# Benchtop spin coater

**Who needs it and why**
- University and small development labs that coat wafers with photoresist, about 30 an hour.
- The operator places a wafer, a drop of resist is added, and spinning spreads it into an even film.

**Market and volume**
- 150 machines a year; middle price.

**Substrates and spinning**
- Silicon wafers of 76.2 mm (0.38 thick) and 100 mm (0.525 thick), held by vacuum. Smaller pieces later, on other holders changed without tools.
- Programmable speed up to at least 6,000 rpm, reached within 1 s with a 100 mm wafer.
- The wafer's seat runs true within 0.05 mm.
- At least 25 mm of finger room all round a 100 mm wafer.

**Safety**
- The operator sees the wafer while it spins. Opening the guard stops it.
- Resist can be added with the guard closed.
- The guard opens at least 90° with one hand, under 10 N, and stays where it is left.
- A mains failure must not release the wafer while the pump still runs.
- A blocked waste line must not wet the drive or the electrics.

**Cleaning and environment**
- Photoresist, PGMEA and isopropanol; room at 10 to 35 °C.
- Everything that thrown resist lands on comes out for washing without tools.
- At least 1.5 l/s of vapour drawn from round the wafer, at 250 Pa of house suction.

**Size**
- Closed, before hoses: at most 280 wide, 400 deep and 350 high.
- At most 15 kg, so that one person can lift it.

**Must connect to**
- 100 V, 50/60 Hz, by a standard IEC 60320 C13 cord.
- The lab's pump: 8 mm hose, 10 l/min, 50 to 80 kPa below atmosphere.
- A waste bottle on the house exhaust: 19.05 mm tube, compression fitting.
- A separate vented catch bottle: 12.7 mm tube, compression fitting.

**Maker**
- A general instrument maker with machining, sheet metal, welding and assembly. Outside suppliers cover casting, moulding, plastics, finishing, electronics and catalogue parts.

The designer's answer:

## What the brief asks of the machine

I design for 7,000 rpm (733 rad/s), to leave room above the 6,000 asked.

- **Wafer off centre.** A 100 mm wafer weighs π/4 × 100² × 0.525 × 2.33 mg = 9.6 g. Placed 0.5 mm off centre it pulls sideways with 0.0096 × 0.0005 × 733² = 2.6 N.
- **Broken wafer.** If half flies off, the other half (4.8 g, centroid at 21.2 mm) pulls with 0.0048 × 0.0212 × 733² = 55 N. A whole wafer carries ½ × 1.2×10⁻⁵ × 733² = 3.2 J.
- **Run-up.** Rotor, shaft, chuck and wafer come to an estimated 5×10⁻⁵ kg m². Reaching 6,000 rpm in 1 s takes 5×10⁻⁵ × 628 = 0.03 N m, plus friction.
- **Liquid** is present on every run, directly above a motor and mains wiring.

## Decisions

**1. Controls in front of the bowl.** The deck is 220 square. A 112 mm control face beside it would make the cabinet 332 wide, against 280 allowed. In front, sloped at 50°, it adds only 72 mm of depth.

**2. Vacuum through a directly driven hollow shaft.** A belt from a motor alongside would reach the speed, but it adds pulleys, a tensioner and a second pair of bearings, and pulls the spindle sideways. I choose a frameless 100 W servo motor, rated 0.14 N m at 7,000 rpm, built round a 420 stainless shaft with a 3 mm bore. A PTFE lip seal on an 8 mm track closes the lower end, below the encoder.

**3. Bearings.** Two 6001 bearings sit 70.5 mm apart. The upper one is held in the top cap and locates the shaft; the lower one floats on a wave spring, so the shaft can grow. The wafer is 58.3 mm above the upper bearing, so the broken-wafer load puts 55 × 129/70.5 = 100 N on the upper bearing and 45 N on the lower.

**4. The spindle has its own stand.** Hung from the deck, it would depend on 1.5 mm sheet that is only 10.75 mm wide beside the bowl opening. Instead, four 20 mm aluminium posts, 175 long, stand on a 10 mm base and carry a motor plate. With rigid ends their side stiffness is 4 × 12EI/L³ = 4,850 N/mm. With about 2 kg on top that gives some 250 Hz, against 117 Hz at top speed. The base will lower this, so it needs a tap test.

**5. A chuck that pulls off.** The 50 mm aluminium chuck drops over an 8 mm nose with an O-ring, and two pins drive it. Its grooves alone cover about 335 mm², which at 50 kPa holds 17 N. The off-centre wafer then needs a friction coefficient of 0.15. Other chucks can use the same nose.

**6. Vacuum that fails to "held".** The three-port valve is normally open to the pump and is powered to vent. A normally closed valve would drop the wafer in a power cut. A clear trap outside the rear catches liquid before the valve.

**7. A bowl inside a well.** A bowl welded into the deck couldn't come out for washing. A loose bowl in an open hole would let spills into the cabinet. So a spun stainless well is welded into the deck and sealed to the spindle by foam, and the bowl hangs in it with 0.5 mm play a side.
- The bowl's floor falls 3° towards its wall and drains by a spout at radius 81, and a V-ring seals the spout to the waste socket.
- Turned any other way, the spout stands on the well's floor and lifts that side of the bowl 6 mm. The splash ring then fouls the lid.
- The waste pipe draws out to the rear for washing. Two thumb screws hold it. The box is to hold a coupling with a wing nut, and a second compression fitting to set it into the waste line beyond the first; the pipe comes out with the first still on it.

**8. Overflow by height.** If the waste line blocks, the bowl fills to its collar at z 234.3 and spills into the well. The well drains at z 220.5 through its own pipe. The tube guarding the shaft reaches z 235.

**9. Splash ring.** Its 158 mm mouth leaves 29 mm round a 100 mm wafer. The wafer spins level with the ring's 1.2 mm steel skirt, which fragments hit first; a burst test must show that it holds them.

**10. Lid.** It is clear 5 mm PVC, faced inside and out with 0.05 mm polyester film, since PGMEA attacks PVC. Acrylic is clearer, but crazes when wiped with alcohol. Resist goes in by a 10 mm port under a swinging cover, and air by three slots in the rear wall. The lid weighs about 0.53 kg, so closed it needs 0.53 × 9.81 × 0.121 = 0.63 N m. Two friction hinges give a nominal 0.8 N m, more than its weight asks at any angle; whether that lasts as they wear is to be tested. Opening takes (0.63 + 0.8)/0.214 = 6.7 N at the knob.

**11. Stopping.** The lid's reed switch and the stop button are in series with the drive's enable relay.

## How the pieces are made, at 150 a year

- **Cabinet:** 304 sheet, 1.5 thick, laser-cut, bent and TIG-welded. A moulded housing needs a large tool for few parts. Flanges turn inward, so the screws that hold the cabinet down don't show on front or sides.
- **Bowl, well, splash ring:** spun 304. Spinning needs only a former, and gives round walls and a coned floor in one piece.
- **Spindle parts and chuck:** turned, with each bearing seat and its spigots cut in one chucking so that they are concentric. The shaft is hardened and ground.
- **Base, motor plate, manifold:** milled 6061.
- **Brackets, control plate, bezel and frame:** laser-cut 5052.
- **Lid:** routed sheet, cemented, then faced with film.
- **Display pane:** 2 mm glass, cut and edge-ground.
- **Waste and overflow pipes:** standard stainless tube, so that compression fittings grip it.
- **Bought:** motor, encoder, drive, bearings, seals, valve, vacuum switch, trap, 24 V supply, filter, inlet, fan, display, keypad, switches, hinges, and the waste line's coupling and second fitting.

## Order of assembly

1. Fit the base with studs, feet, port wall, posts and motor plate.
2. Bond rotor and balance rings to the shaft; balance; press on the bearings, the upper one already held in the top cap; close the motor housing.
3. Add guard cup, hub, encoder and vacuum cap; leak-test; bolt the spindle into its plate.
4. Fit drive, supply, board and valve, and lay wires and hoses while the chassis is open.
5. Lay the foam gasket, lower the welded cabinet over the chassis, and screw it from below.
6. Plug in and screw down the control panel, then the rear panel. Push in the waste pipe.
7. Set in bowl, splash ring and chuck, and fit the lid.

## Check against the brief

| Target | Verdict |
|---|---|
| 76.2 and 100 mm wafers; holders changed without tools | met: the 50 mm chuck lies within both, and pulls off |
| 6,000 rpm within 1 s | motor rated for 7,000 rpm with over four times the run-up torque before friction; to be tested |
| Seat true within 0.05 mm | to be tested |
| 25 mm finger room | met: 29 mm, and 28 with bowl and ring pushed to one side |
| Wafer visible; opening the guard stops it | clear lid and interlock are drawn, but one reed or relay that sticks would leave the wafer spinning, so the circuit's performance level (ISO 13849-1) has to be worked out; stopping time to be tested |
| Resist added with guard closed | met, by the port, with a narrow pipette |
| Opens 90°, under 10 N, stays put | angle and force met: 110°, 6.7 N; holding near shut, with 0.8 N m against 0.63, to be tested |
| Wafer held in a mains failure | the unpowered valve keeps the chuck on the pump; whether the wafer's grip also bears the drive's dynamic brake has to be worked out |
| Blocked waste line | met by the levels; flow to be tested |
| 1.5 l/s of vapour | a 15 mm bore at 250 Pa passes about 0.65 × 177 mm² × 20.4 m/s = 2.3 l/s. A closed lid without an inlet would choke that, so its rear wall has three slots of 40 × 3, together 354 mm², twice the bore, which leaves 2.3/√1.25 = 2.1 l/s before the losses in the socket's bend and the pipe, still to be reckoned; to be tested |
| Washing without tools | met for chuck, ring and bowl, which lift out by hand; the waste pipe's thumb screws are undone by hand too, but the coupling that frees it from its line isn't in the model yet; missed for the hub and well, which are wiped in place; whether that will do is a question for the buyer |
| Solvents | met by the steel bowl, ring and pipes; EPDM seals, foam gasket and acetal guard cup to be soak-tested; the display's pane is glass, as PGMEA attacks acrylic; the lid's faces are polyester film, but its cut edges are for vapour and alcohol wipes only; missed by the port's edge, on which resist can drip, by the ABS lid switch and its magnet, and by the control panel's ABS keypad and its polycarbonate switch caps, power guard and lamp lens, which PGMEA attacks too. The port must be lined with a flush steel bush of 10 mm bore, the lid switch and magnet must be cased in stainless steel, the keypad must be a membrane one with a polyester face, and the others metal or glass; these parts have still to be chosen, and lid and panel fitted to them |
| 280 × 400 × 350 | met: about 242 × 347 × 309 over knob, pipes and handle |
| 15 kg | estimated 10 to 11.5 kg; to be weighed |
| 10 to 35 °C, 30 wafers an hour | to be tested |
| Mains, pump and bottle connections | mains and bottles met, by a C14 inlet and tubes of 19.05 and 12.7; the pump's hose fits, but whether 10 l/min keeps up with the leak under a wafer is to be tested; the vacuum switch is set at 40 kPa, since at 50 a pump that gives only 50 might not trip it. At 40 the chuck holds 335 × 0.04 = 13.4 N and the off-centre wafer needs a coefficient of 0.19; whether it slips at 7,000 rpm is to be tested |
| Middle price | not costed; parts and work must be priced before release |

Weak spots:
- The port cover has no switch. With it swung aside, the wafer spins 25 mm below the lid's top. Through a 90 mm port a finger would reach it, so the port is a 10 mm hole, for which ISO 13857 asks only 20 mm; any wider it asks 80, so the bore may only be toleranced downwards; resist needs a narrow pipette.
- The lid won't fall shut; it must be pushed down.
- No check valve holds the vacuum if the pump stops too; the burst test must show that the ring catches a whole wafer.
- If both drain lines block, the guard tube stands only 0.7 mm above the collar, and liquid over it runs into the spindle. This stays open: the buyer must be asked whether the well needs a level alarm.
- The lip seal, nose O-ring, V-ring and pipe O-ring are yearly service parts.
- Acetone must not touch the lid.

Open points, not yet in the model that follows:
- Holding up its release: steel bush for the port; solvent-proof lid switch and magnet, keypad, switch caps, power guard and lamp lens; the waste line's coupling and second fitting; the interlock circuit's performance level; the wafer's grip under the dynamic brake; the pricing of parts and work; the buyer's answers on wiping and the level alarm.

design.py (build123d, millimetres) builds the pieces and their assembly, and ends with product, the parts list, where each made piece names the folder of its shop programs. Its other words: bodies: what moves as one, the first standing still; joins: how the copies of a body hold; joints: a tree, each at 0 in the pose drawn; after: joints that move first; holds_by: the pair that keeps a setting, or hand, or load; flexible: thin and springy; stops: copies that meet at the end of a range; springs: their two ends; cables: drawn only; order: each copy with the way it comes from, and how far; show: about six seconds of the product at work; comes_out: pulls right out; along: threaded on before the wire is fixed; yearly: how many are made in a year; spec: the ratings, loads, sizes and flows of such a product; drives: what moves each axis; tools: tool points with their payload; harnesses: wires and cables with their ends, holds and runs, cut to length. Part 1 of 5:

FILE: design.py
"""Benchtop spin coater: a vacuum chuck on a hollow servo spindle, in a stainless cabinet with a clear lid."""
from math import cos, radians, sin, tan

from build123d import *


# ---------------------------------------------------------------- standard holes
CLEAR = {2.5: 2.9, 3: 3.4, 4: 4.5, 5: 5.5, 6: 6.6}
PITCH = {2.5: 0.45, 3: 0.5, 4: 0.7, 5: 0.8, 6: 1.0}
CLINCH_HOLE, CLINCH_EDGE, INSERT_D = {3: 4.2, 4: 5.4}, 4.8, 4  # the last two for M3
PIPE_D, PIPE_PITCH, PIPE_CORE, PIPE_DEPTH, PIPE_CORE_DEPTH = 9.73, 0.907, 8.8, 8.5, 11  # G1/8 port, ISO 228
COUNTERBORE, COUNTERSINK = {4: 8}, {2.5: 5, 3: 6}
TAP_RUN_OUT, DRILL_POINT = 3, 0.3  # in pitches; in diameters
EDGE = 0.5  # chamfer on turned edges
PRESS, SLIP = 0.02, 0.02  # interference and play
CORNER_R, CUTOUT_PLAY, BUSH_PLAY = 3, 0.5, 0.2  # of laser-cut sheet: corners, and room round what is let into it

# ---------------------------------------------------------------- cabinet (the spindle is the z axis)
WIDTH, DECK_DEPTH, CABINET_H = 220, 220, 240
SHEET, SHEET_R = 1.5, 1.5
SHEET_EDGE, SHEET_CORNER_R = 0.3, 1  # chamfer and corner radius where a hand meets sheet that is too large to tumble
SLOPE_L, SLOPE_ANGLE = 112, 50
FOOT_D, FOOT_H, FOOT_WEB, FOOT_THREAD_L = 24, 10, 5, 6.2
BASE_T = 10
FLOOR_Z = FOOT_H + BASE_T
DECK_Z = FLOOR_Z + CABINET_H
REAR_Y = DECK_DEPTH / 2
FRONT_Y = -DECK_DEPTH / 2 - SLOPE_L * cos(radians(SLOPE_ANGLE))
KNEE_H = CABINET_H - SLOPE_L * sin(radians(SLOPE_ANGLE))
REAR_PANEL_H = 210
WRAP_PATH = [(REAR_Y, REAR_PANEL_H), (REAR_Y, CABINET_H), (-DECK_DEPTH / 2, CABINET_H), (FRONT_Y, KNEE_H), (FRONT_Y, 0)]
SIDE_FLANGE, FLANGE_SCREW_X = 18, 100
BASE_SCREW_Y = (-160, -40, 80)
REAR_SCREW_H = (25, 110, 195)
SLOPE_WINDOW = (196, 91)
HINGE_BAR_H, HINGE_BAR_T, HINGE_BAR_EDGE = 20, 3, 5

# ---------------------------------------------------------------- chassis, all of it
BASE_W, BASE_L, PANEL_GAP = 214, 284, 0.5  # air leaves by its slots, and by the gap before its front edge
BASE_REAR_Y = REAR_Y - SHEET - PANEL_GAP
PORT_WALL_W, PORT_WALL_H, PORT_WALL_T, PORT_WALL_FOOT, PORT_WALL_FEET = 180, 55, 3, 26, [(-50, 91), (50, 91)]
FEET = [(x, y) for y in (-145, 85) for x in (-78, 78)]
POST_D, POST_H, POST_X, POST_THREAD_L = 20, 175, 40, 15
POSTS = [(x, y) for y in (-POST_X, POST_X) for x in (-POST_X, POST_X)]
PLATE_W, PLATE_T, PLATE_R, PLATE_PLAY = 104, 8, 8, 0.2
PLATE_Z, LEAD_SLOT = FLOOR_Z + POST_H, (88, 20)
VENT_W, VENT_L, VENT_PITCH, VENT_COUNT, VENT_Y = 4, 50, 8, 11, -28
VENTS = [(0, VENT_Y + VENT_PITCH * k) for k in range(VENT_COUNT)]
PORT_Z, VACUUM_PORT_X, INLET_X = 47, -74, 58
BULKHEAD_D, BULKHEAD_REACH = 14, 15
INLET_BODY, INLET_PITCH, INLET_FLANGE_T = (27, 31), 36, 3  # fused inlet, IEC 60320 C14
INLET_R, PORT_NOTCH = 2, (172, 48)
INLET_PINS, INLET_TAB_Z = {"L": (-7, 3), "N": (7, 3), "PE": (0, 7)}, -30
INLET_MOUTH, INLET_MOUTH_DEPTH, CORD_PLUG_L = [(-12.2, -3.2), (12.2, -3.2), (12.2, 8.5), (7.5, 13.2), (-7.5, 13.2), (-12.2, 8.5)], 17, 50
CORD_D, CORD_H = 6, 5  # CORD_H: the cord's axis above the inlet's middle
EARTH_STUDS = {"inlet": (30, 68), "drive": (5, 68), "rear": (-20, 68), "cabinet": (-52, 68), "supply": (-44, -62), "panel": (78, -125)}  # one wire a stud
REAR_STUD_X, REAR_STUD_Z = -45, 85
SIDE_STUD_Y, LUG_T, TOOTHED_T, TAB_Y, TAB_H = 62, 0.8, {3: 0.4, 4: 0.5}, 4.6, 11
MOUNT_W, MOUNT_H, DRIVE_TIE_Z = 12.5, 4, 153
FAN_X, FAN_Z, FAN_W, FAN_T, FAN_PITCH = 55, 175, 60, 15, 50  # it blows filtered air over the electrics; none of it reaches the bowl
GRILLE_W, GRILLE_SLOTS, MAT_D, MAT_T, MAT_GUARD_T = 5, (28, 44, 52, 54, 52, 44, 28), 57, 3.5, 5
BRACKET_T, BRACKET_X, BRACKET_FOOT, BRACKET_SCREW_X = 3, 85, 26, 71
DRIVE_X, DRIVE_Y, DRIVE_Z, DRIVE_SIZE, DRIVE_PLATE_T, DRIVE_BODY_L = 87, -5, 120, (150, 100, 35), 3, 124
DRIVE_HOLES = [(u, v) for v in (-40, 40) for u in (-68, 68)]
DRIVE_SOCKET_H = 18  # the sockets are in its top: place, width, thickness, depth, poles, pitch, pin
DRIVE_SOCKETS = {"mains": (-45, 15.8, 15.4, 8.5, 3, 5.08, 1), "motor": (-18, 20.8, 15.4, 8.5, 4, 5.08, 1),  # for pluggable terminal blocks
                 "encoder": (11, 26.2, 4.8, 5, 12, 2, 0.5), "command": (40, 22.6, 6, 5.5, 8, 2.5, 0.64)}  # JST PH and XH
FILTER_Y, FILTER_Z, FILTER_PITCH, FILTER_EAR_T = -15, 47, 58, 1
FILTER_CAN, FILTER_TAB_END, FILTER_TAB_PITCH, FILTER_TAB_H = (45, 34, 24), 32, 20, 14
DRIVE_BRACKET_H, DRIVE_FOOT_Y = 150, (-68, 58)
SUPPLY_AT, SUPPLY_SIZE, SUPPLY_SCREW_Y = (-75, -120), (30, 99, 82), (-42.5, 31.5)
STRIP_AT, STRIP_PITCH, STRIP_EAR_T, STRIP_ROWS, STRIP_SCREW_H = (0, -46), 48, 7, 11, 10
TERMINAL_PITCH, PILLAR_L, STRIP_COVER, STRIP_COVER_T = 9.5, 10, (58, 32), 1
SUPPLY_TERMINALS = {name: (1, 41.5, 22 + TERMINAL_PITCH * k) for k, name in enumerate(("L", "N", "PE", "-V", "+V"))}
BOARD_AT, BOARD_SIZE, BOARD_T, STANDOFF_L = (5, -130), (120, 80), 1.6, 18
BOARD_R, BOARD_HOLE_D, BOARD_HOLES = 2, 3.2, [(u, v) for v in (-35, 35) for u in (-55, 0, 55)]
SOCKET_NETS = {  # the board's sockets, from pin 1 on; no two take the same plug
    "J1": ("+24V_IN", "GND"),
    "J2": ("GND", "+5V", None, "RS", "GND", "E", None, None, None, None, "D4", "D5", "D6", "D7", "+5V", "GND"),  # HD44780 bus, four bits
    "J3": ("+24V", "STOP_OK", "START", "TOGGLE", "LAMP"),
    "J4": ("STOP_OK", None, "LID_OK"),
    "J5": ("+24V", "VALVE"),
    "J6": ("+24V", None, "VACUUM"),
    "J7": ("+24V", "GND"),
    "J8": ("+24V", "ENABLE", "ALARM", "AT_REST", "GND", "PULSE_A", "PULSE_B", "GND"),
    "J9": ("ROW1", "ROW2", "ROW3", "ROW4", "COLUMN1", "COLUMN2", "COLUMN3", "COLUMN4")}

# ---------------------------------------------------------------- vacuum circuit, all of it
BLOCK_W = 30
VACUUM_X = -BRACKET_X + BLOCK_W / 2
VACUUM_BRACKET_W, VACUUM_BRACKET_H, VACUUM_FOOT_Y = 80, 112, (-28, 28)
MANIFOLD_Z, MANIFOLD_L, MANIFOLD_UNDER, MANIFOLD_OVER, PASSAGE_D = 110, 80, 10, 18, 4
MANIFOLD_HOLES = [(-26, 11), (26, 11)]
VALVE_Y, VALVE_PORT_D, VALVE_PORT_PITCH, VALVE_BODY_H, VALVE_STROKE = 19, 2.5, 9, 15, 1.5
VALVE_HOLES, VALVE_THREAD_L = [(-6.5, -14), (6.5, 14)], 7
WORK_PORT_Y, PASSAGE_OVER = VALVE_Y - VALVE_PORT_PITCH, 1.5
PUMP_PASSAGE_L, CHUCK_PASSAGE_L = MANIFOLD_L / 2 - VALVE_Y + PASSAGE_OVER, MANIFOLD_L / 2 + WORK_PORT_Y + PASSAGE_OVER
VALVE_H, VALVE_BORE, PUMP_SEAT_H, SPRING_SEAT_H, VENT_SEAT_H, ARMATURE_SPAN = 44, 10, 5, 10, 30, (18, 27)
COIL_D, COIL_SPAN = 18, (VALVE_BODY_H + 2, VALVE_H - 3)
VACUUM_SWITCH_Y, VACUUM_SWITCH_H, VALVE_GLAND = -13, 28, 0.8
FITTING_L, ELBOW_RISE, ELBOW_LEG = 15, 11.5, 19
TRAP_X, TRAP_Z = -23, 52  # outside on the port wall, where its cup is seen and reached; lower than the spindle's outlet
TRAP_W, TRAP_H, TRAP_FOOT_L, TRAP_SCREW_PITCH, TRAP_INSERT_L, TRAP_THREAD, TRAP_THREAD_L = 36, 26, 12, 16, 8.5, 32, 6
TRAP_Y, TRAP_HOSE_X = BASE_REAR_Y + TRAP_FOOT_L + TRAP_W / 2, [TRAP_X + s * (TRAP_W / 2 + ELBOW_RISE) for s in (1, -1)]  # in, out
HOSE_D, HOSE_SOCKET_L, HOSE_HOLE, HOSE_GROMMET_BORE = 6, 13, 9.5, 6.4

# ---------------------------------------------------------------- spindle
MOTOR_D, MOTOR_PCD, HOUSING_L, HOUSING_THREAD_L = 70, 60, 74, 10
CAP_Z = PLATE_Z + PLATE_T
HOUSING_Z = CAP_Z - HOUSING_L
TOP_CAP_D, TOP_CAP_T, MOUNT_PCD, SPIGOT_L, SPIGOT_PLAY = 96, 8, 84, 6, 0.03
BOTTOM_CAP_T, CAP_SCREW_GRIP, CAP_BORE = 10, 3.6, 22
STATOR_D, STATOR_BORE, STATOR_L, STATOR_SEAT_H, END_TURN_L, HOUSING_BORE = 50, 29, 36, 18, 6, 48
STATOR_TEETH, TOOTH_W, YOKE_T, ROTOR_POLES, POLE_R, POLE_SIZE = 9, 4.5, 3, 6, 10.75, (2.5, 9.5)
LEAD_HOLE_D, LEAD_HOLE_H, LEAD_BUSH_L, LEAD_BUSH_BORE = 8, 13, 10, 4
STATOR_SCREW_H, BOND_GAP = 45, 0.02  # the screw keeps the stack from turning, and earths it
EARTH_PAD_H, EARTH_PAD_W, EARTH_PAD_R, EARTH_THREAD_L = 28, 12, MOTOR_D / 2 - 0.5, 5.5
ROTOR_D, ROTOR_BORE, ROTOR_L, BALANCE_D, BALANCE_T = 28, 14, 40, 26, 4
ROTOR_Z = HOUSING_Z + STATOR_SEAT_H - (ROTOR_L - STATOR_L) / 2
FEATHER_W, FEATHER_L, FEATHER_SEAT_R, FEATHER_WAY_R = 3, 32, ROTOR_BORE / 2 - 1.8, ROTOR_BORE / 2 + 1.4  # parallel key, DIN 6885 A
FEATHER_Z, POLE_START = ROTOR_Z + ROTOR_L / 2, 180 / ROTOR_POLES  # the keyway lies between two magnets
BEARING_BORE, BEARING_D, BEARING_W = 12, 28, 8  # 6001, shielded, clearance C3
JOURNAL_D, UPPER_SEAT_D = BEARING_BORE + 0.005, BEARING_D - 0.01  # k5 and M6
BALL_D, BALL_PCD, BALLS, INNER_RING_D, OUTER_RING_BORE = 4.76, 20, 8, 17.1, 23
RETAINER_D, RETAINER_BORE, RETAINER_T, RETAINER_PCD, RETAINER_THREAD_L = 46, 24, 2, 35, 7
CIRCLIP_T, CIRCLIP_GROOVE_D, CIRCLIP_GROOVE_W = 1, 11.5, 1.1  # DIN 471, for a shaft of 12
LOWER_SEAT_H, UPPER_SEAT_H, SPRING_GAP = -4, BEARING_W - SPIGOT_L, 1.5
LOWER_BEARING_Z = HOUSING_Z + LOWER_SEAT_H + SPRING_GAP
UPPER_BEARING_Z = CAP_Z + UPPER_SEAT_H - BEARING_W
BELL_Z = HOUSING_Z - BOTTOM_CAP_T
BELL_BORE, BELL_DEPTH, BELL_L, BELL_SPIGOT, BELL_BOSS_D, BELL_TOTAL, CHAMBER_D = 50, 18, 22, 2, 28, 42, 11
ENCODER_PCD, ENCODER_H, ENCODER_EAR_T, ENCODER_THREAD_L = 40, 12, 2, 7
ENCODER_Z, ENCODER_SWING = BELL_Z - BELL_SPIGOT, 10  # its mounting face; its slotted ears turn so far each way, for phasing
DISC_D, DISC_SPAN, DISC_HUB_D, DISC_HUB_SPAN = 26, (5.5, 6.5), 12, (1, ENCODER_H + 0.5)  # spans: down from the mounting face
DISC_COLLAR_D, DISC_SCREW_DROP, DISC_SCREW_L, DISC_FLATS = 16, 9.5, 4, 7
CHAMBER_FLOOR, NOTCH_W, NOTCH_DEPTH = 10, 16, ENCODER_H + BELL_SPIGOT
SEAL_BORE, SEAL_D, SEAL_W, SEAL_MOUTH_R, SEAL_MOUTH_L = 8, 18, 5, 0.3, 0.8
LIP_T, LIP_H, GARTER_D = 0.7, 3.5, 1.2
SEAL_Z = BELL_Z - BELL_DEPTH - SEAL_W
SHAFT_Z, SHAFT_BORE, SHAFT_COLLAR_D = SEAL_Z - 4, 3, 16
CUP_Z = CAP_Z + TOP_CAP_T
CUP_D, CUP_H, CUP_FLANGE_T, CUP_SEAT_H, CUP_RIM_D, CUP_PILOT_L = 74, 24, 4, 7, 56, 2
CUP_RIM_H, CUP_ROOF_H = 13, 15.5  # the roof falls from the guard tube to the rim, which stands over the well's floor
GUARD_D, GUARD_MOUTH_D, GUARD_MOUTH_L, GUARD_BORE, CUP_PILOT_D = 22, 18, 6, 13, CAP_BORE - 0.1
HUB_D, HUB_TOP_Z, HUB_EDGE = 30, DECK_Z - 18, 0.8
HUB_WEB, HUB_H, HUB_BORE, HUB_SKIRT_BORE, HUB_FLATS, HUB_FLAT_L, HUB_FLAT_R, HUB_LEAD_IN = 12, 14, 10, 25, 9, 4, 0.5, 0.2
HUB_CROWN_T, HUB_BOSS_D = 6, 15  # under its crown, the guard tube reaches up between boss and skirt
NOSE_D, NOSE_L, NOSE_RING_H, NOSE_GROOVE_D, NOSE_GROOVE_W = 8, 11, 3.5, 5.6, 2  # length and groove
PIN_D, PIN_L, PIN_R, PIN_PROUD = 2.5, 10, 7.5, 5  # the chuck drops over the pins before it meets the O-ring
SET_SCREW_L = 10
CHUCK_D, CHUCK_H = 50, 17
CHUCK_T, CHUCK_STEM_D, CHUCK_HOLE, CHUCK_ROOT, CHUCK_BEVEL = 4, 20, 2.5, 1, 2
CHUCK_SOCKET_L, CHUCK_MOUTH_R, CHUCK_MOUTH_L = NOSE_L + 1.5, 0.4, 1
GROOVE_R, GROOVE_W, GROOVE_DEPTH = (7, 14, 21), 1, 0.5
PIN_NOTCH_R, PIN_NOTCH_W, PIN_NOTCH_H, PIN_LEAD_IN = PIN_R - 0.25, PIN_D + 0.1, PIN_PROUD + 0.5, 1
SHAFT_L, SHAFT_EDGE, RELIEF_W, RELIEF_DEPTH = HUB_TOP_Z + NOSE_L - SHAFT_Z, 0.3, 1, 0.2
SEAL_LEAD_IN, NOSE_LEAD_IN = 1.5, 1
SHAFT_STEPS = {  # diameter, and the height of its upper end above the shaft's foot
    "seal track": (SEAL_BORE, ENCODER_Z - DISC_HUB_SPAN[0] - SHAFT_Z),
    "encoder stop": (SEAL_BORE + 2, LOWER_BEARING_Z - 1.5 - SHAFT_Z),
    "lower journal": (JOURNAL_D, LOWER_BEARING_Z + BEARING_W - SHAFT_Z),
    "rotor seat": (ROTOR_BORE - 2 * BOND_GAP, ROTOR_Z + ROTOR_L + BALANCE_T - SHAFT_Z),
    "collar": (SHAFT_COLLAR_D, UPPER_BEARING_Z - SHAFT_Z),
    "upper journal": (JOURNAL_D, UPPER_BEARING_Z + BEARING_W + 3 - SHAFT_Z),
    "neck": (JOURNAL_D - 2 * SHAFT_EDGE, HUB_TOP_Z - HUB_WEB - SHAFT_Z),
    "hub seat": (HUB_BORE + PRESS, HUB_TOP_Z - EDGE - SHAFT_Z),
    "nose": (NOSE_D - 0.03, SHAFT_L)}
SHAFT_GROOVES = [  # root diameter, lower edge, width: grinding reliefs, then circlip and O-ring
    *[(SHAFT_STEPS[step][0] - 2 * RELIEF_DEPTH, SHAFT_STEPS[step][1] - RELIEF_W, RELIEF_W) for step in ("seal track", "lower journal", "rotor seat")],
    *[(SHAFT_STEPS[step][0] - 2 * RELIEF_DEPTH, SHAFT_STEPS[under][1], RELIEF_W)
      for step, under in (("upper journal", "collar"), ("hub seat", "neck"), ("nose", "hub seat"))],
    (CIRCLIP_GROOVE_D, UPPER_BEARING_Z + BEARING_W - SHAFT_Z, CIRCLIP_GROOVE_W),
    (NOSE_GROOVE_D, HUB_TOP_Z + NOSE_RING_H - NOSE_GROOVE_W / 2 - SHAFT_Z, NOSE_GROOVE_W)]
HUB_SCREW_Z, DISC_SCREW_Z = HUB_TOP_Z - HUB_CROWN_T / 2, ENCODER_Z - DISC_SCREW_DROP
SHAFT_FLATS = {"hub": (HUB_FLATS, HUB_SCREW_Z), "encoder": (DISC_FLATS, DISC_SCREW_Z)}  # in pairs, for set screws: across, height

# ---------------------------------------------------------------- bowl
BOWL_BORE, BOWL_DEPTH, BOWL_FLANGE_D, BOWL_T, BOWL_R = 188, 29, 205, 1.2, 1.5
FLOOR_FALL, BOWL_LAND_R = 3, 25  # the floor falls from a flat land round the collar to a gutter along the wall
FLOOR_SLOPE = tan(radians(FLOOR_FALL))
BOWL_Z = DECK_Z - BOWL_DEPTH - BOWL_T
COLLAR_D, COLLAR_BORE, COLLAR_H = 44, 41, 4.5
COLLAR_FOOT_D, COLLAR_FOOT_T, WELD_PLAY = 47, 1, 0.1
RING_D, RING_MOUTH, RING_H, RING_SKIRT, RING_T, RING_R, RING_GAP = 192, 158, 23, 10, 1.2, 2.5, 0.5
RING_TOP = RING_H - 0.4  # faced to this height, which blunts the mouth through which the hand goes
RING_Z = DECK_Z - 5  # its skirt stands by its chamfer on a 45 degree step inside the bowl
REGISTER_R, SEAT_H, BOWL_H = RING_D / 2 + RING_GAP, RING_Z + SHEET_EDGE - BOWL_Z, BOWL_DEPTH + 2 * BOWL_T
BOWL_FACE = [(BOWL_FLANGE_D / 2, BOWL_H), (REGISTER_R, BOWL_H), (REGISTER_R, SEAT_H + RING_GAP),  # the wetted face, from the rim in
             (BOWL_BORE / 2, SEAT_H - (RING_D - BOWL_BORE) / 2), (BOWL_BORE / 2, BOWL_T - (BOWL_BORE / 2 - BOWL_LAND_R) * FLOOR_SLOPE),
             (BOWL_LAND_R, BOWL_T), (COLLAR_D / 2, BOWL_T)]

# ---------------------------------------------------------------- the well under the bowl, the waste line and the overflow
WELL_DEPTH, WELL_T, WELL_R, WELL_LAND_R, WELL_HOLE = 37, 1, 2, 38, 60
BOWL_PLAY, WELL_RIM_DROP = 0.5, 1  # the well's bore centres the bowl; its rim stays under the bend of the bowl's flange
WELL_BORE, WELL_Z = 2 * (REGISTER_R + BOWL_T + BOWL_PLAY), DECK_Z - WELL_DEPTH - WELL_T
DECK_HOLE_D = WELL_BORE + 2 * WELL_T + WELD_PLAY
WELL_FACE = [(WELL_BORE / 2, WELL_DEPTH + WELL_T - WELL_RIM_DROP), (WELL_BORE / 2, WELL_T - (WELL_BORE / 2 - WELL_LAND_R) * FLOOR_SLOPE),
             (WELL_LAND_R, WELL_T), (WELL_HOLE / 2, WELL_T)]
GASKET_D, GASKET_T = 72, 6  # squeezed to 4 between guard cup and well, and drawn at its free thickness
GASKET_Z = WELL_Z + WELL_T / 2 - GASKET_T
WASTE_R, WASTE_ANGLE, OUTLET_TILT = 81, 208, 12  # the socket leans with the floor, which leaves the pipe a fall of 10.6 degrees
SPOUT_D, SPOUT_L, SPOUT_BORE, SPOUT_HOLE, SPOUT_LEAD_IN = 19, 12, 15, 17, 1.5
V_RING_W, V_RING_H, V_RING_BODY_H, V_RING_LIP_T, V_RING_PRESS = 3, 4.5, 3, 0.5, 0.25  # V_RING_H: as fitted, within 0.6; free, it is 5.5
SOCKET_D, SOCKET_H, SOCKET_BORE, SOCKET_DEPTH, SOCKET_HOLE = 30, 32, 16, 22, 28
SOCKET_NECK_H, SOCKET_MOUTH_D, SOCKET_MOUTH_DEPTH = 2.6, 21.5, 6
WASTE_PIPE_D, WASTE_PIPE_WALL, WASTE_PIPE_L, OUTLET_DROP, OUTLET_SEAT = 19.05, 1.65, 190, 15, 10  # 3/4 inch tube, for a compression fitting
WASTE_PIPE_BORE, WASTE_PIPE_GAP, TUBE_EDGE = WASTE_PIPE_D - 2 * WASTE_PIPE_WALL, 0.5, 0.3
SLEEVE_D, SLEEVE_BORE, SLEEVE_L, SLEEVE_EDGE = 22, 19.6, 148, 0.2
SLEEVE_MOUTH_R, SLEEVE_MOUTH_L, SLEEVE_LIP_R, SLEEVE_BLEND_R = 0.65, 2, 0.2, 2  # the O-ring's lead-in: 18 degrees, both edges rounded, ISO 3601-2
PIPE_RING, PIPE_RING_H, PIPE_GROOVE_D, PIPE_GROOVE_W = (17, 1.5), 4, 17.3, 2
PIPE_FLANGE_W, PIPE_FLANGE_L, PIPE_FLANGE_PITCH, PIPE_FLANGE_HOLE, PIPE_STANDOFF_D, PIPE_STANDOFF_L = 28, 56, 44, 19.8, 7.1, 16
OVERFLOW_R, OVERFLOW_ANGLE, OVERFLOW_TILT = 86, 120, 8  # it falls as the waste pipe does
SUMP_D, SUMP_H, SUMP_BORE, SUMP_DEPTH, SUMP_HOLE = 20, 22, 13, 16, 17
OVERFLOW_D, OVERFLOW_BORE, OVERFLOW_L, OVERFLOW_DROP, OVERFLOW_SEAT = 12.7, 10.7, 70, 11, 7.5  # 1/2 inch tube, for a compression fitting
PIPE_PLATE_SIZE, PIPE_PLATE_AT, PIPE_PLATE_LAP = (66, 92), (-58, 189), 3  # the rear panel's notch passes the nuts of both fittings
SLEEVE_HOLE, OVERFLOW_HOLE = 22.9, 13.4

# ---------------------------------------------------------------- lid
LID_H, LID_T, LID_OPEN, LID_FULL = 25, 5, 66, 110
WALL_H, SIDE_WALL_L = LID_H - LID_T, DECK_DEPTH - 2 * LID_T
PORT_D, COVER_SIZE, COVER_SCREW_R, PIVOT_HOLE, HANDLE_H = 10, (110, 18), 50, 3.1, 15.5  # no finger reaches the wafer through the port
AIR_SLOT, AIR_SLOTS, AIR_SLOT_PITCH = (40, 3), 3, 44  # together twice the area of the spout's bore
HINGE_X, HINGE_OUT, HINGE_UP = 88.5, 11, 9
LEAF_W, LEAF_H, LEAF_T, LEAF_PITCH, LEAF_SCREW_H = 38, 13, 5, 30, 8.5
NECK_W, KNUCKLE_W, KNUCKLE_R, HINGE_PIN_D, HINGE_PLAY = 22, 15, 5.5, 5, 0.2
HINGE_SCREW_X = [s * HINGE_X + u * LEAF_PITCH / 2 for s in (-1, 1) for u in (-1, 1)]
KNOB_Y, KNOB_H, KNOB_D, KNOB_L, KNOB_WASHER_T = -93, 12, 18, 13, 1
KNOB_THREAD_L = 10
MAGNET_Y, MAGNET_H, MAGNET_SIZE, MAGNET_PITCH, MAGNET_EAR_D, MAGNET_EAR_T = -60, 8, (19, 13, 8), 27, 10, 3
SENSOR_Y, SENSOR_DROP, SENSOR_L, SENSOR_PITCH, SENSOR_T, SENSOR_W = MAGNET_Y, 6.5, 32, 24, 7, 10
GROMMET_Y, GROMMET_DROP, GROMMET_HOLE = -33, 9, 9

# ---------------------------------------------------------------- control panel: x, and up the slope from its middle
PANEL_SIZE, PANEL_R, PANEL_T, BEZEL_T, BEZEL_R = (214, 108), 3, 2, 2, 0.5
PANEL_GASKET_T, PANEL_SEAL_GAP, GASKET_SPACER_D = 1.5, 1, 4.5  # spacers stop the squeeze of the gaskets
PANEL_SCREWS = [(x, s) for s in (-49.5, 49.5) for x in (-102.5, 0, 102.5)]
DISPLAY_AT, BEZEL_SIZE, DISPLAY_WINDOW, FILTER_SIZE, WINDOW_R = (-47, 17), (96, 56), (80, 34), (86, 39), 2
BEZEL_HOLES = [(u, v) for v in (-24, 24) for u in (-41, 41)]
MODULE_SIZE, MODULE_HOLES = (98, 60), [(u, v) for v in (-27.5, 27.5) for u in (-46.5, 46.5)]  # the usual 20 x 4 module
MODULE_AT, DISPLAY_SPACER_L = (DISPLAY_AT[0], DISPLAY_AT[1] - 3), 8
KEYPAD_AT, KEYPAD_FRAME, KEYPAD_BOSS, KEYPAD_R, KEYPAD_FACE = (54.5, 1), (89, 88), (69, 67), 3, 1
KEYPAD_FLANGE, KEYPAD_FLANGE_T, KEYPAD_DEPTH = (85, 83), 3, 8
KEYPAD_STUDS = [(u, v) for v in (-37.5, 37.5) for u in (-38.5, 38.5)]
KEY_W, KEY_PITCH, KEY_SPAN, KEY_TRAVEL = 11.5, 15.24, (-3, 3), 1.5
KEYS = [((i - 1.5) * KEY_PITCH, (1.5 - j) * KEY_PITCH) for j in range(4) for i in range(4)]
PANEL_STUD_AT = (7, -24)  # the earth stud, on the back
BUTTON_ROW = -31.5
POWER_AT, STOP_AT, START_AT = (-60, BUTTON_ROW), (-32.5, BUTTON_ROW), (-7, BUTTON_ROW)
BUTTON_W, BUTTON_H, BUTTON_CAP, BUTTON_THREAD, BUTTON_TRAVEL = 15.5, 8, 12.4, 12, 2.5
POWER_SIZE, POWER_H, POWER_CAP, POWER_THREAD = (21, 17), 9, (18, 14), 16
BUTTON_TABS, TAB_DEPTH = {"1": (-2.5, 0), "2": (2.5, 0)}, 29
POWER_TABS = {"L in": (-3, 4), "N in": (3, 4), "L out": (-3, -4), "N out": (3, -4)}
TOGGLE_LUGS, TOGGLE_DEPTH = {"on": (0, -4.7), "common": (0, 0), "off": (0, 4.7)}, 17
LAMP_PINS, LAMP_DEPTH = {"+": (-1.3, 0), "-": (1.3, 0)}, 16
DISPLAY_SOCKET, KEYPAD_SOCKET = (0, -15, -10.5), (0, -27, -14)  # their mouths
GUARD_PIVOT, GUARD_SWING, GUARD_COIL_R, GUARD_COIL_L = (10.8, 11), 100, 1.8, 6
GUARD_LEGS = {"power guard": (2.8, -5, GUARD_COIL_R), "frame": (-2.8, GUARD_COIL_R, -5)}  # the tips of its spring, from the pivot
LAMP_AT, TOGGLE_AT, BUSH_THREAD = (-89, -22), (-89, -38), 6
TOGGLE_PIVOT_H, TOGGLE_THROW = 3.5, 24
STOP_PEG_D, STOP_PEG_R, STOP_LUG_T = 2, 9.5, 0.8
LOCK_RING_D, LOCK_RING_T, LOCK_TAB_R, LOCK_HOLE = 12, 0.6, 6.4, 2.4

UP = (Align.CENTER, Align.CENTER, Align.MIN)
DOWN = (Align.CENTER, Align.CENTER, Align.MAX)
CUT = Mode.SUBTRACT
# Frames that look along an axis; on upright faces y is up.
FACING = {"+x": ((0, 1, 0), (1, 0, 0)), "-x": ((0, -1, 0), (-1, 0, 0)), "+y": ((-1, 0, 0), (0, 1, 0)),
          "-y": ((1, 0, 0), (0, -1, 0)), "+z": ((1, 0, 0), (0, 0, 1)), "-z": ((-1, 0, 0), (0, 0, -1))}


# ================================================================ features that many pieces share
def at(x, y, z, way="+z"):
    """A place whose z axis looks that way."""
    return Plane((x, y, z), *FACING[way]).location


def circle_of(pcd, count, start=0):
    return [(pcd / 2 * cos(radians(start + 360 * k / count)), pcd / 2 * sin(radians(start + 360 * k / count))) for k in range(count)]


def about(centre, offsets):
    return [(centre[0] + u, centre[1] + v) for u, v in offsets]


def row(centre, count, pitch):
    return about(centre, [(pitch * (k - (count - 1) / 2), 0) for k in range(count)])


def pair(centre, pitch):
    return centre - pitch / 2, centre + pitch / 2


def drain_place(r, angle, land_r, land_h):
    """Where a drain lies in a floor that falls from that land; its z axis is square to the floor."""
    turn = Rot(0, 0, angle)
    return turn * Pos(r, 0, land_h - (r - land_r) * FLOOR_SLOPE) * Rot(0, FLOOR_FALL, 0) * turn.inverse()


def crossing(pipe, y):
    """The x and z at which a pipe's axis passes that y."""
    place = Axis(pipe).intersect(Plane.XZ.offset(-y))
    return place.X, place.Z


def with_play(size, play=CUTOUT_PLAY):
    return size[0] + play, size[1] + play


MOTOR_SCREWS, MOUNT_SCREWS = circle_of(MOTOR_PCD, 4, 45), circle_of(MOUNT_PCD, 4, 45)
BELL_SCREWS, CUP_SCREWS, ENCODER_SCREWS = circle_of(MOTOR_PCD, 3, 90), circle_of(MOUNT_PCD, 3, 30), circle_of(ENCODER_PCD, 2)
DRIVE_PINS, RETAINER_SCREWS = circle_of(2 * PIN_R, 2, 90), circle_of(RETAINER_PCD, 3, 30)
BASE_SCREWS = [(x, y) for x in pair(0, 2 * FLANGE_SCREW_X) for y in BASE_SCREW_Y]
REAR_SCREWS = [(x, h) for x in pair(0, 2 * FLANGE_SCREW_X) for h in REAR_SCREW_H]
DRIVE_FEET = [(BRACKET_SCREW_X, y) for y in DRIVE_FOOT_Y]
VACUUM_FEET = [(-BRACKET_SCREW_X, y) for y in VACUUM_FOOT_Y]
DRIVE_STUDS = about((DRIVE_Y, DRIVE_Z), DRIVE_HOLES)
FILTER_STUDS, FILTER_LINES = [(y, FILTER_Z) for y in pair(FILTER_Y, FILTER_PITCH)], [(0, v) for v in pair(0, FILTER_TAB_PITCH)]
BLOCK_SCREWS, TRAP_SCREW_X = about((0, MANIFOLD_Z), MANIFOLD_HOLES), pair(TRAP_X, TRAP_SCREW_PITCH)
SUPPLY_SCREWS = about(SUPPLY_AT, [(0, y) for y in SUPPLY_SCREW_Y])
STRIP_SCREWS = [(x, STRIP_AT[1]) for x in pair(STRIP_AT[0], STRIP_PITCH)]
BASE_HOLES = {CLEAR[4]: BASE_SCREWS + DRIVE_FEET + VACUUM_FEET + PORT_WALL_FEET, CLEAR[6]: POSTS, CLEAR[3]: SUPPLY_SCREWS,  # by diameter
              CLINCH_HOLE[3]: about(BOARD_AT, BOARD_HOLES), 4: list(EARTH_STUDS.values()), 3: STRIP_SCREWS}
HINGE_WALL_HOLES = [(x, LEAF_SCREW_H) for x in HINGE_SCREW_X]
MAGNET_HOLES = [(-y, MAGNET_H) for y in pair(MAGNET_Y, MAGNET_PITCH)]
FAN_HOLES = [(u, v) for u in pair(0, FAN_PITCH) for v in pair(0, FAN_PITCH)]
SLOPE = Pos(0, FRONT_Y, KNEE_H) * Rot(SLOPE_ANGLE, 0, 0) * Pos(0, SLOPE_L / 2)
BOWL_DRAIN, WELL_DRAIN = drain_place(WASTE_R, WASTE_ANGLE, BOWL_LAND_R, BOWL_T), drain_place(WASTE_R, WASTE_ANGLE, WELL_LAND_R, WELL_T)
WELL_OVERFLOW = drain_place(OVERFLOW_R, OVERFLOW_ANGLE, WELL_LAND_R, WELL_T)
SPOUT = Pos(0, 0, BOWL_Z) * BOWL_DRAIN * Pos(0, 0, -BOWL_T)  # its shoulder, as of the two sockets
SOCKET, SUMP = [Pos(0, 0, WELL_Z) * drain * Pos(0, 0, -WELL_T) for drain in (WELL_DRAIN, WELL_OVERFLOW)]
OUTLET = Pos(0, 0, -OUTLET_DROP) * Rot(-90 - OUTLET_TILT, 0, 0)  # in its socket, looking down the pipe
SUMP_OUTLET = Pos(0, 0, -OVERFLOW_DROP) * Rot(-90 - OVERFLOW_TILT, 0, 0)
SLEEVE, OVERFLOW_PIPE = SOCKET * OUTLET * Pos(0, 0, OUTLET_SEAT), SUMP * SUMP_OUTLET * Pos(0, 0, OVERFLOW_SEAT)
WASTE_PIPE, PIPE_PLATE_Y = SLEEVE * Pos(0, 0, WASTE_PIPE_GAP), REAR_Y - 2 * SHEET  # the plate's inner face
PIPE_FLANGE_Y = PIPE_PLATE_Y + PIPE_STANDOFF_L
PIPE_FLANGE_AT = crossing(WASTE_PIPE, PIPE_FLANGE_Y + SHEET / 2)
PIPE_FLANGE_SCREWS = about(PIPE_FLANGE_AT, circle_of(PIPE_FLANGE_PITCH, 2, 90))


def outline(points, plane=Plane.XZ):
    """A closed outline; on XZ it is the half section (radius, height) of a turned piece."""
    with BuildSketch(plane) as sketch:
        with BuildLine():
            Polyline(*points, close=True)
        make_face()
    return sketch.sketch


def folded(path, thickness, radius, plane):
    """The section of a bent sheet, which lies on the left of the path; radius is that inside each bend."""
    points = [Vector(p) for p in path]
    lefts = [(b - a).normalized().rotate(Axis.Z, 90) for a, b in zip(points, points[1:])]
    mitres = [(a + b) / (1 + a.dot(b)) for a, b in zip(lefts[:1] + lefts, lefts + lefts[-1:])]
    inner = [p + m * thickness for p, m in zip(points, mitres)]
    with BuildSketch(plane) as sketch:
        Polygon(*[(p.X, p.Y) for p in points + inner[::-1]], align=None)
        for k, (before, after) in enumerate(zip(lefts, lefts[1:]), 1):
            turns_left = before.cross(after).Z > 0
            for corner, outside in ((points[k], turns_left), (inner[k], not turns_left)):
                fillet(sketch.vertices().sort_by_distance(corner)[0], radius + thickness * outside)
    return sketch.sketch


def drill(places, d, depth, blind=False):
    """Holes from each place into the piece; a blind one ends in the drill's point."""
    with Locations(*places):
        Cylinder(d / 2, depth, align=DOWN, mode=CUT)
        if blind:
            with Locations((0, 0, -depth)):
                Cone(0, d / 2, DRILL_POINT * d, align=DOWN, mode=CUT)


def tap(places, d, depth):
    """Blind metric threads, with the tap drill three pitches deeper."""
    drill(places, d - PITCH[d], depth + TAP_RUN_OUT * PITCH[d], blind=True)
    drill(places, d, depth)


def countersink(places, d, thickness):
    """Clearance holes with a 90 degree seat for the screw's head."""
    drill(places, CLEAR[d], thickness)
    with Locations(*places):
        Cone(0, COUNTERSINK[d] / 2, COUNTERSINK[d] / 2, align=DOWN, mode=CUT)


def pad(size, z0, z1, places=((0, 0),), radius=0, mode=Mode.ADD):
    """Rectangular bosses or pockets between two heights."""
    with BuildSketch(Plane.XY.offset(z0)) as sketch:
        with Locations(*places):
            RectangleRounded(*size, radius) if radius else Rectangle(*size)
    extrude(sketch.sketch, z1 - z0, mode=mode)


def boss(d, z0, z1, places=((0, 0),), mode=Mode.ADD):
    """Round bosses or bores between two heights."""
    with Locations(*[(x, y, z0) for x, y in places]):
        Cylinder(d / 2, z1 - z0, align=UP, mode=mode)


def lead_in(d, z, radial, axial):
    """Bevels the end, at height z, of a round seat on the z axis."""
    revolve(outline([(d / 2 - radial, z), (d / 2, z), (d / 2, z + axial)]), Axis.Z, mode=CUT)


def hexagon(flats, z0, z1, mode=Mode.ADD):
    with BuildSketch(Plane.XY.offset(z0)) as sketch:
        RegularPolygon(flats / 2, 6, major_radius=False)
    extrude(sketch.sketch, z1 - z0, mode=mode)


# ================================================================ cabinet
def slope_window():
    """The opening behind the control plate, with an ear for each of its two middle nuts."""
    with BuildSketch() as window:
        RectangleRounded(*SLOPE_WINDOW, PANEL_R)
        with Locations(*PANEL_SCREWS):
            Circle(CLINCH_EDGE, mode=CUT)
    return window.sketch


def wrap_seam():
    """The line of the wrap's outer face, from the hinge strip's lower edge to the front's."""
    with BuildLine(Plane.YZ) as seam:
        FilletPolyline(*WRAP_PATH, radius=SHEET + SHEET_R)
    return seam.wire()


def make_cabinet_wrap():
    """Front, slope, deck and hinge strip in one sheet, its outer edge broken all round. Origin: on the spindle's axis, at the lower edge."""
    seam = wrap_seam()
    rim = [seam @ 0, seam @ 1, *[edge @ 0.5 + (x, 0, 0) for edge in seam.edges() for x in pair(0, WIDTH)]]
    with BuildPart() as wrap:
        extrude(folded(WRAP_PATH, SHEET, SHEET_R, Plane.YZ), WIDTH / 2, both=True)
        chamfer([wrap.edges().sort_by_distance(place)[0] for place in rim], SHEET_EDGE)
        drill([at(0, 0, CABINET_H)], DECK_HOLE_D, SHEET)
        with BuildSketch(Plane(SLOPE)):
            add(slope_window())
        extrude(amount=2 * SHEET, both=True, mode=CUT)
        drill([SLOPE * Pos(x, s) for x, s in PANEL_SCREWS], CLINCH_HOLE[3], SHEET)  # drilled after bending
        drill([at(x, REAR_Y, CABINET_H - LEAF_SCREW_H, "+y") for x in HINGE_SCREW_X], CLEAR[3], SHEET)
    return wrap.part


def make_side_blank():
    """A side with its lower and rear flanges turned in toward +x. Origin: on its outer face, at the lower edge."""
    bend, front, rear, top = SHEET + SHEET_R, FRONT_Y + SHEET, REAR_Y - SHEET, CABINET_H - SHEET
    knee = (front, KNEE_H - SHEET * tan(radians(90 - SLOPE_ANGLE) / 2))
    brow = (-DECK_DEPTH / 2 + SHEET * tan(radians(SLOPE_ANGLE) / 2), top)
    flange_top = REAR_PANEL_H - SHEET
    with BuildPart() as side:
        with BuildSketch(Plane.YZ) as web:
            Polygon((front, bend), (rear - bend, bend), (rear - bend, REAR_PANEL_H), (rear, REAR_PANEL_H), (rear, top), brow, knee, align=None)
            fillet([web.vertices().sort_by_distance((*c, 0))[0] for c in (knee, brow, (rear, top))], SHEET_R)
            with Locations((rear - bend, flange_top + SHEET / 2)):
                SlotOverall(2 * SHEET, SHEET, mode=CUT)  # bend relief
        extrude(amount=SHEET)
        lower = folded([(0, 2 * bend), (0, 0), (SIDE_FLANGE, 0)], SHEET, SHEET_R, Plane.XZ.offset(-front))
        extrude(lower, rear - bend - front, dir=(0, 1, 0))
        upright = folded([(SIDE_FLANGE, rear), (0, rear), (0, rear - 2 * bend)], SHEET, SHEET_R, Plane.XY.offset(bend))
        extrude(upright, flange_top - bend, dir=(0, 0, 1))
        inset = WIDTH / 2 - FLANGE_SCREW_X
        drill([at(inset, y, 0, "-z") for y in BASE_SCREW_Y], CLINCH_HOLE[4], SHEET)
        drill([at(inset, rear, h, "+y") for h in REAR_SCREW_H], CLINCH_HOLE[4], SHEET)
    return side.part


def make_left_side():
    with BuildPart() as side:
        add(make_side_blank())
        drill([at(0, y, CABINET_H - SENSOR_DROP, "-x") for y in pair(SENSOR_Y, SENSOR_PITCH)], CLEAR[3], SHEET)
        drill([at(0, GROMMET_Y, CABINET_H - GROMMET_DROP, "-x")], GROMMET_HOLE, SHEET)
        drill([at(WIDTH / 2 - FLANGE_SCREW_X, SIDE_STUD_Y, 0, "-z")], 3, SHEET)  # earth stud
    return side.part


def make_right_side():
    with BuildPart() as side:
        add(make_side_blank())
        mirror(about=Plane.YZ, mode=Mode.REPLACE)
    return side.part


def make_hinge_bar():
    """Nut bar that leads the lid's moment from the hinges into the sides. Origin: on its outer face, between the screws."""
    with BuildPart() as bar:
        with BuildSketch(), Locations((0, HINGE_BAR_EDGE - HINGE_BAR_H / 2)):
            Rectangle(WIDTH - 2 * SHEET, HINGE_BAR_H)
        extrude(amount=HINGE_BAR_T)
        drill([at(x, 0, HINGE_BAR_T) for x in HINGE_SCREW_X], 3, HINGE_BAR_T)  # M3
    return bar.part


def rear_blank():
    """The rear panel's outline, notched round the ports and the pipe plate, with the fan's grille and the screw holes."""
    fan = (FAN_X, FAN_Z - FLOOR_Z)
    with BuildSketch(Plane.XZ) as blank:
        Rectangle(WIDTH, REAR_PANEL_H - PANEL_GAP, align=(Align.CENTER, Align.MIN))
        RectangleRounded(PORT_NOTCH[0], 2 * PORT_NOTCH[1], CORNER_R, mode=CUT)
        for k, length in enumerate(GRILLE_SLOTS, -(len(GRILLE_SLOTS) // 2)):
            with Locations((fan[0], fan[1] + k * VENT_PITCH)):
                SlotOverall(length, GRILLE_W, mode=CUT)
        with Locations(*REAR_SCREWS, *about(fan, FAN_HOLES)):
            Circle(CLEAR[4] / 2, mode=CUT)
        with Locations((PIPE_PLATE_AT[0], PIPE_PLATE_AT[1] + PIPE_PLATE_LAP - FLOOR_Z)):
            RectangleRounded(PIPE_PLATE_SIZE[0] - 2 * PIPE_PLATE_LAP, PIPE_PLATE_SIZE[1], CORNER_R, mode=CUT)
        levels = blank.vertices().group_by(Axis.Y)
        fillet(levels[0] + levels[-1], SHEET_CORNER_R)
    return blank.sketch


def make_rear_panel():
    """Service cover, its edge broken on both faces. Origin: middle of the lower edge, on its outer face."""
    with BuildPart() as panel:
        extrude(rear_blank(), SHEET)
        chamfer([edge for face in panel.faces().filter_by(Axis.Y) for edge in face.outer_wire().edges()], SHEET_EDGE)
    return panel.part

# ================================================================ chassis
def make_base():
    """Bed plate under the spindle's stand and the cabinet. Origin: its underside, on the axis."""
    with BuildPart() as base:
        with BuildSketch():
            with Locations((0, BASE_REAR_Y - BASE_L / 2)):
                RectangleRounded(BASE_W, BASE_L, CORNER_R)
            with Locations(*VENTS):
                SlotOverall(VENT_L, VENT_W, mode=CUT)
        extrude(amount=BASE_T)
        for d, places in BASE_HOLES.items():
            drill([at(x, y, BASE_T) for x, y in places], d, BASE_T)
        tap([at(x, y, 0, "-z") for x, y in FEET], 4, FOOT_THREAD_L)
    return base.part


def make_port_wall():
    """Angle for the mains inlet, the trap and the vacuum port, which stay put when the rear panel comes off. Origin: on the base, on the axis."""
    path, port_h = [(BASE_REAR_Y - PORT_WALL_FOOT, 0), (BASE_REAR_Y, 0), (BASE_REAR_Y, PORT_WALL_H)], PORT_Z - FLOOR_Z
    with BuildPart() as wall:
        extrude(folded(path, PORT_WALL_T, PORT_WALL_T, Plane.YZ), PORT_WALL_W / 2, both=True)
        drill([at(x, y, PORT_WALL_T) for x, y in PORT_WALL_FEET], CLINCH_HOLE[4], PORT_WALL_T)
        with BuildSketch(Plane.XZ.offset(-BASE_REAR_Y)):
            with Locations((VACUUM_PORT_X, port_h)):
                Circle((BULKHEAD_D + CUTOUT_PLAY) / 2)
            for d, places in ((HOSE_HOLE, TRAP_HOSE_X), (CLEAR[4], TRAP_SCREW_X)):
                with Locations(*[(x, TRAP_Z - FLOOR_Z) for x in places]):
                    Circle(d / 2)
            with Locations((INLET_X, port_h)):
                RectangleRounded(*with_play(INLET_BODY), INLET_R)
                with GridLocations(INLET_PITCH, 0, 2, 1):
                    Circle(CLEAR[3] / 2)
        extrude(amount=PORT_WALL_T, mode=CUT)
    return wall.part


def make_post():
    with BuildPart() as post:
        Cylinder(POST_D / 2, POST_H, align=UP)
        chamfer(post.edges().filter_by(GeomType.CIRCLE), EDGE)
        tap([at(0, 0, POST_H), at(0, 0, 0, "-z")], 6, POST_THREAD_L)
    return post.part


def make_motor_plate():
    """The spindle hangs in its bore, whose two notches let the leads through as it is lowered."""
    with BuildPart() as plate:
        with BuildSketch():
            RectangleRounded(PLATE_W, PLATE_W, PLATE_R)
            Circle((MOTOR_D + PLATE_PLAY) / 2, mode=CUT)
        extrude(amount=PLATE_T)
        chamfer(plate.faces().sort_by(Axis.Z)[-1].inner_wires()[0].edges(), EDGE)
        with BuildSketch():
            SlotOverall(*LEAD_SLOT, rotation=90)
        extrude(amount=PLATE_T, mode=CUT)
        drill([at(x, y, PLATE_T) for x, y in POSTS], CLEAR[6], PLATE_T)
        drill([at(x, y, PLATE_T) for x, y in MOUNT_SCREWS], 4, PLATE_T)  # M4
    return plate.part


def make_drive_bracket():
    """Upright for the servo drive and the mains filter. Origin: under its inner face, at the drive's middle."""
    path = [(BRACKET_T - BRACKET_FOOT, 0), (BRACKET_T, 0), (BRACKET_T, DRIVE_BRACKET_H)]
    with BuildPart() as bracket:
        extrude(folded(path, BRACKET_T, BRACKET_T, Plane.XZ), DRIVE_SIZE[0] / 2, both=True)
        drill([at(x - DRIVE_X, y - DRIVE_Y, BRACKET_T) for x, y in DRIVE_FEET], CLINCH_HOLE[4], BRACKET_T)
        drill([at(0, y - DRIVE_Y, z - FLOOR_Z, "-x") for y, z in DRIVE_STUDS + FILTER_STUDS], 4, BRACKET_T)
    return bracket.part


def make_vacuum_bracket():
    """Upright for the manifold. Origin: under the middle of its inner face."""
    path = [(-BRACKET_T, VACUUM_BRACKET_H), (-BRACKET_T, 0), (BRACKET_FOOT - BRACKET_T, 0)]
    with BuildPart() as bracket:
        extrude(folded(path, BRACKET_T, BRACKET_T, Plane.XZ), VACUUM_BRACKET_W / 2, both=True)
        drill([at(x + BRACKET_X, y, BRACKET_T) for x, y in VACUUM_FEET], CLINCH_HOLE[4], BRACKET_T)
        drill([at(0, y, z - FLOOR_Z, "+x") for y, z in BLOCK_SCREWS], CLINCH_HOLE[4], BRACKET_T)
    return bracket.part


def make_manifold():
    """Pump port behind, chuck port in front, valve and vacuum switch on top. Origin: middle of the ports' axis."""
    pump, chuck, switch = at(0, MANIFOLD_L / 2, 0, "+y"), at(0, -MANIFOLD_L / 2, 0, "-y"), at(0, VACUUM_SWITCH_Y, MANIFOLD_OVER)
    with BuildPart() as manifold:
        pad((BLOCK_W, MANIFOLD_L), -MANIFOLD_UNDER, MANIFOLD_OVER)
        drill([pump, chuck, switch], PIPE_CORE, PIPE_CORE_DEPTH, blind=True)
        drill([pump, chuck, switch], PIPE_D, PIPE_DEPTH)  # G1/8
        drill([pump], PASSAGE_D, PUMP_PASSAGE_L, blind=True)
        drill([chuck], PASSAGE_D, CHUCK_PASSAGE_L, blind=True)
        drill([switch, at(0, VALVE_Y, MANIFOLD_OVER), at(0, WORK_PORT_Y, MANIFOLD_OVER)], VALVE_PORT_D, MANIFOLD_OVER)
        tap([at(x, VALVE_Y + y, MANIFOLD_OVER) for x, y in VALVE_HOLES], 3, VALVE_THREAD_L)
        drill([at(BLOCK_W / 2, y, z, "+x") for y, z in MANIFOLD_HOLES], CLEAR[4], BLOCK_W)
    return manifold.part


def make_terminal_cover():
    """Keeps fingers from the live screws of the terminal strip."""
    with BuildPart() as cover:
        with BuildSketch():
            RectangleRounded(*STRIP_COVER, CORNER_R)
            with GridLocations(STRIP_PITCH, 0, 2, 1):
                Circle(CLEAR[3] / 2, mode=CUT)
        extrude(amount=STRIP_COVER_T)
    return cover.part


def make_controller_board():
    with BuildPart() as board:
        with BuildSketch():
            RectangleRounded(*BOARD_SIZE, BOARD_R)
            with Locations(*BOARD_HOLES):
                Circle(BOARD_HOLE_D / 2, mode=CUT)
        extrude(amount=BOARD_T)
    return board.part


# ================================================================ spindle
def make_motor_housing():
    """Tube in which the stator is bonded against a shoulder. Origin: its lower face."""
    r, seat, bore = MOTOR_D / 2, STATOR_D / 2, HOUSING_BORE / 2
    with BuildPart() as housing:
        revolve(outline([(bore + EDGE, 0), (r - EDGE, 0), (r, EDGE), (r, HOUSING_L - EDGE), (r - EDGE, HOUSING_L), (seat + EDGE, HOUSING_L),
                         (seat, HOUSING_L - EDGE), (seat, STATOR_SEAT_H), (bore, STATOR_SEAT_H), (bore, EDGE)]), Axis.Z)
        tap([at(x, y, z, way) for x, y in MOTOR_SCREWS for z, way in ((HOUSING_L, "+z"), (0, "-z"))], 4, HOUSING_THREAD_L)
        drill([at(0, -r, LEAD_HOLE_H, "-y")], LEAD_HOLE_D, r / 2)
        drill([at(0, -r, STATOR_SCREW_H, "-y")], 4, r / 2)  # M4
        pad((r, r), *pair(EARTH_PAD_H, EARTH_PAD_W), [(0, -EARTH_PAD_R - r / 2)], mode=CUT)
        tap([at(0, -EARTH_PAD_R, EARTH_PAD_H, "-y")], 4, EARTH_THREAD_L)
    return housing.part
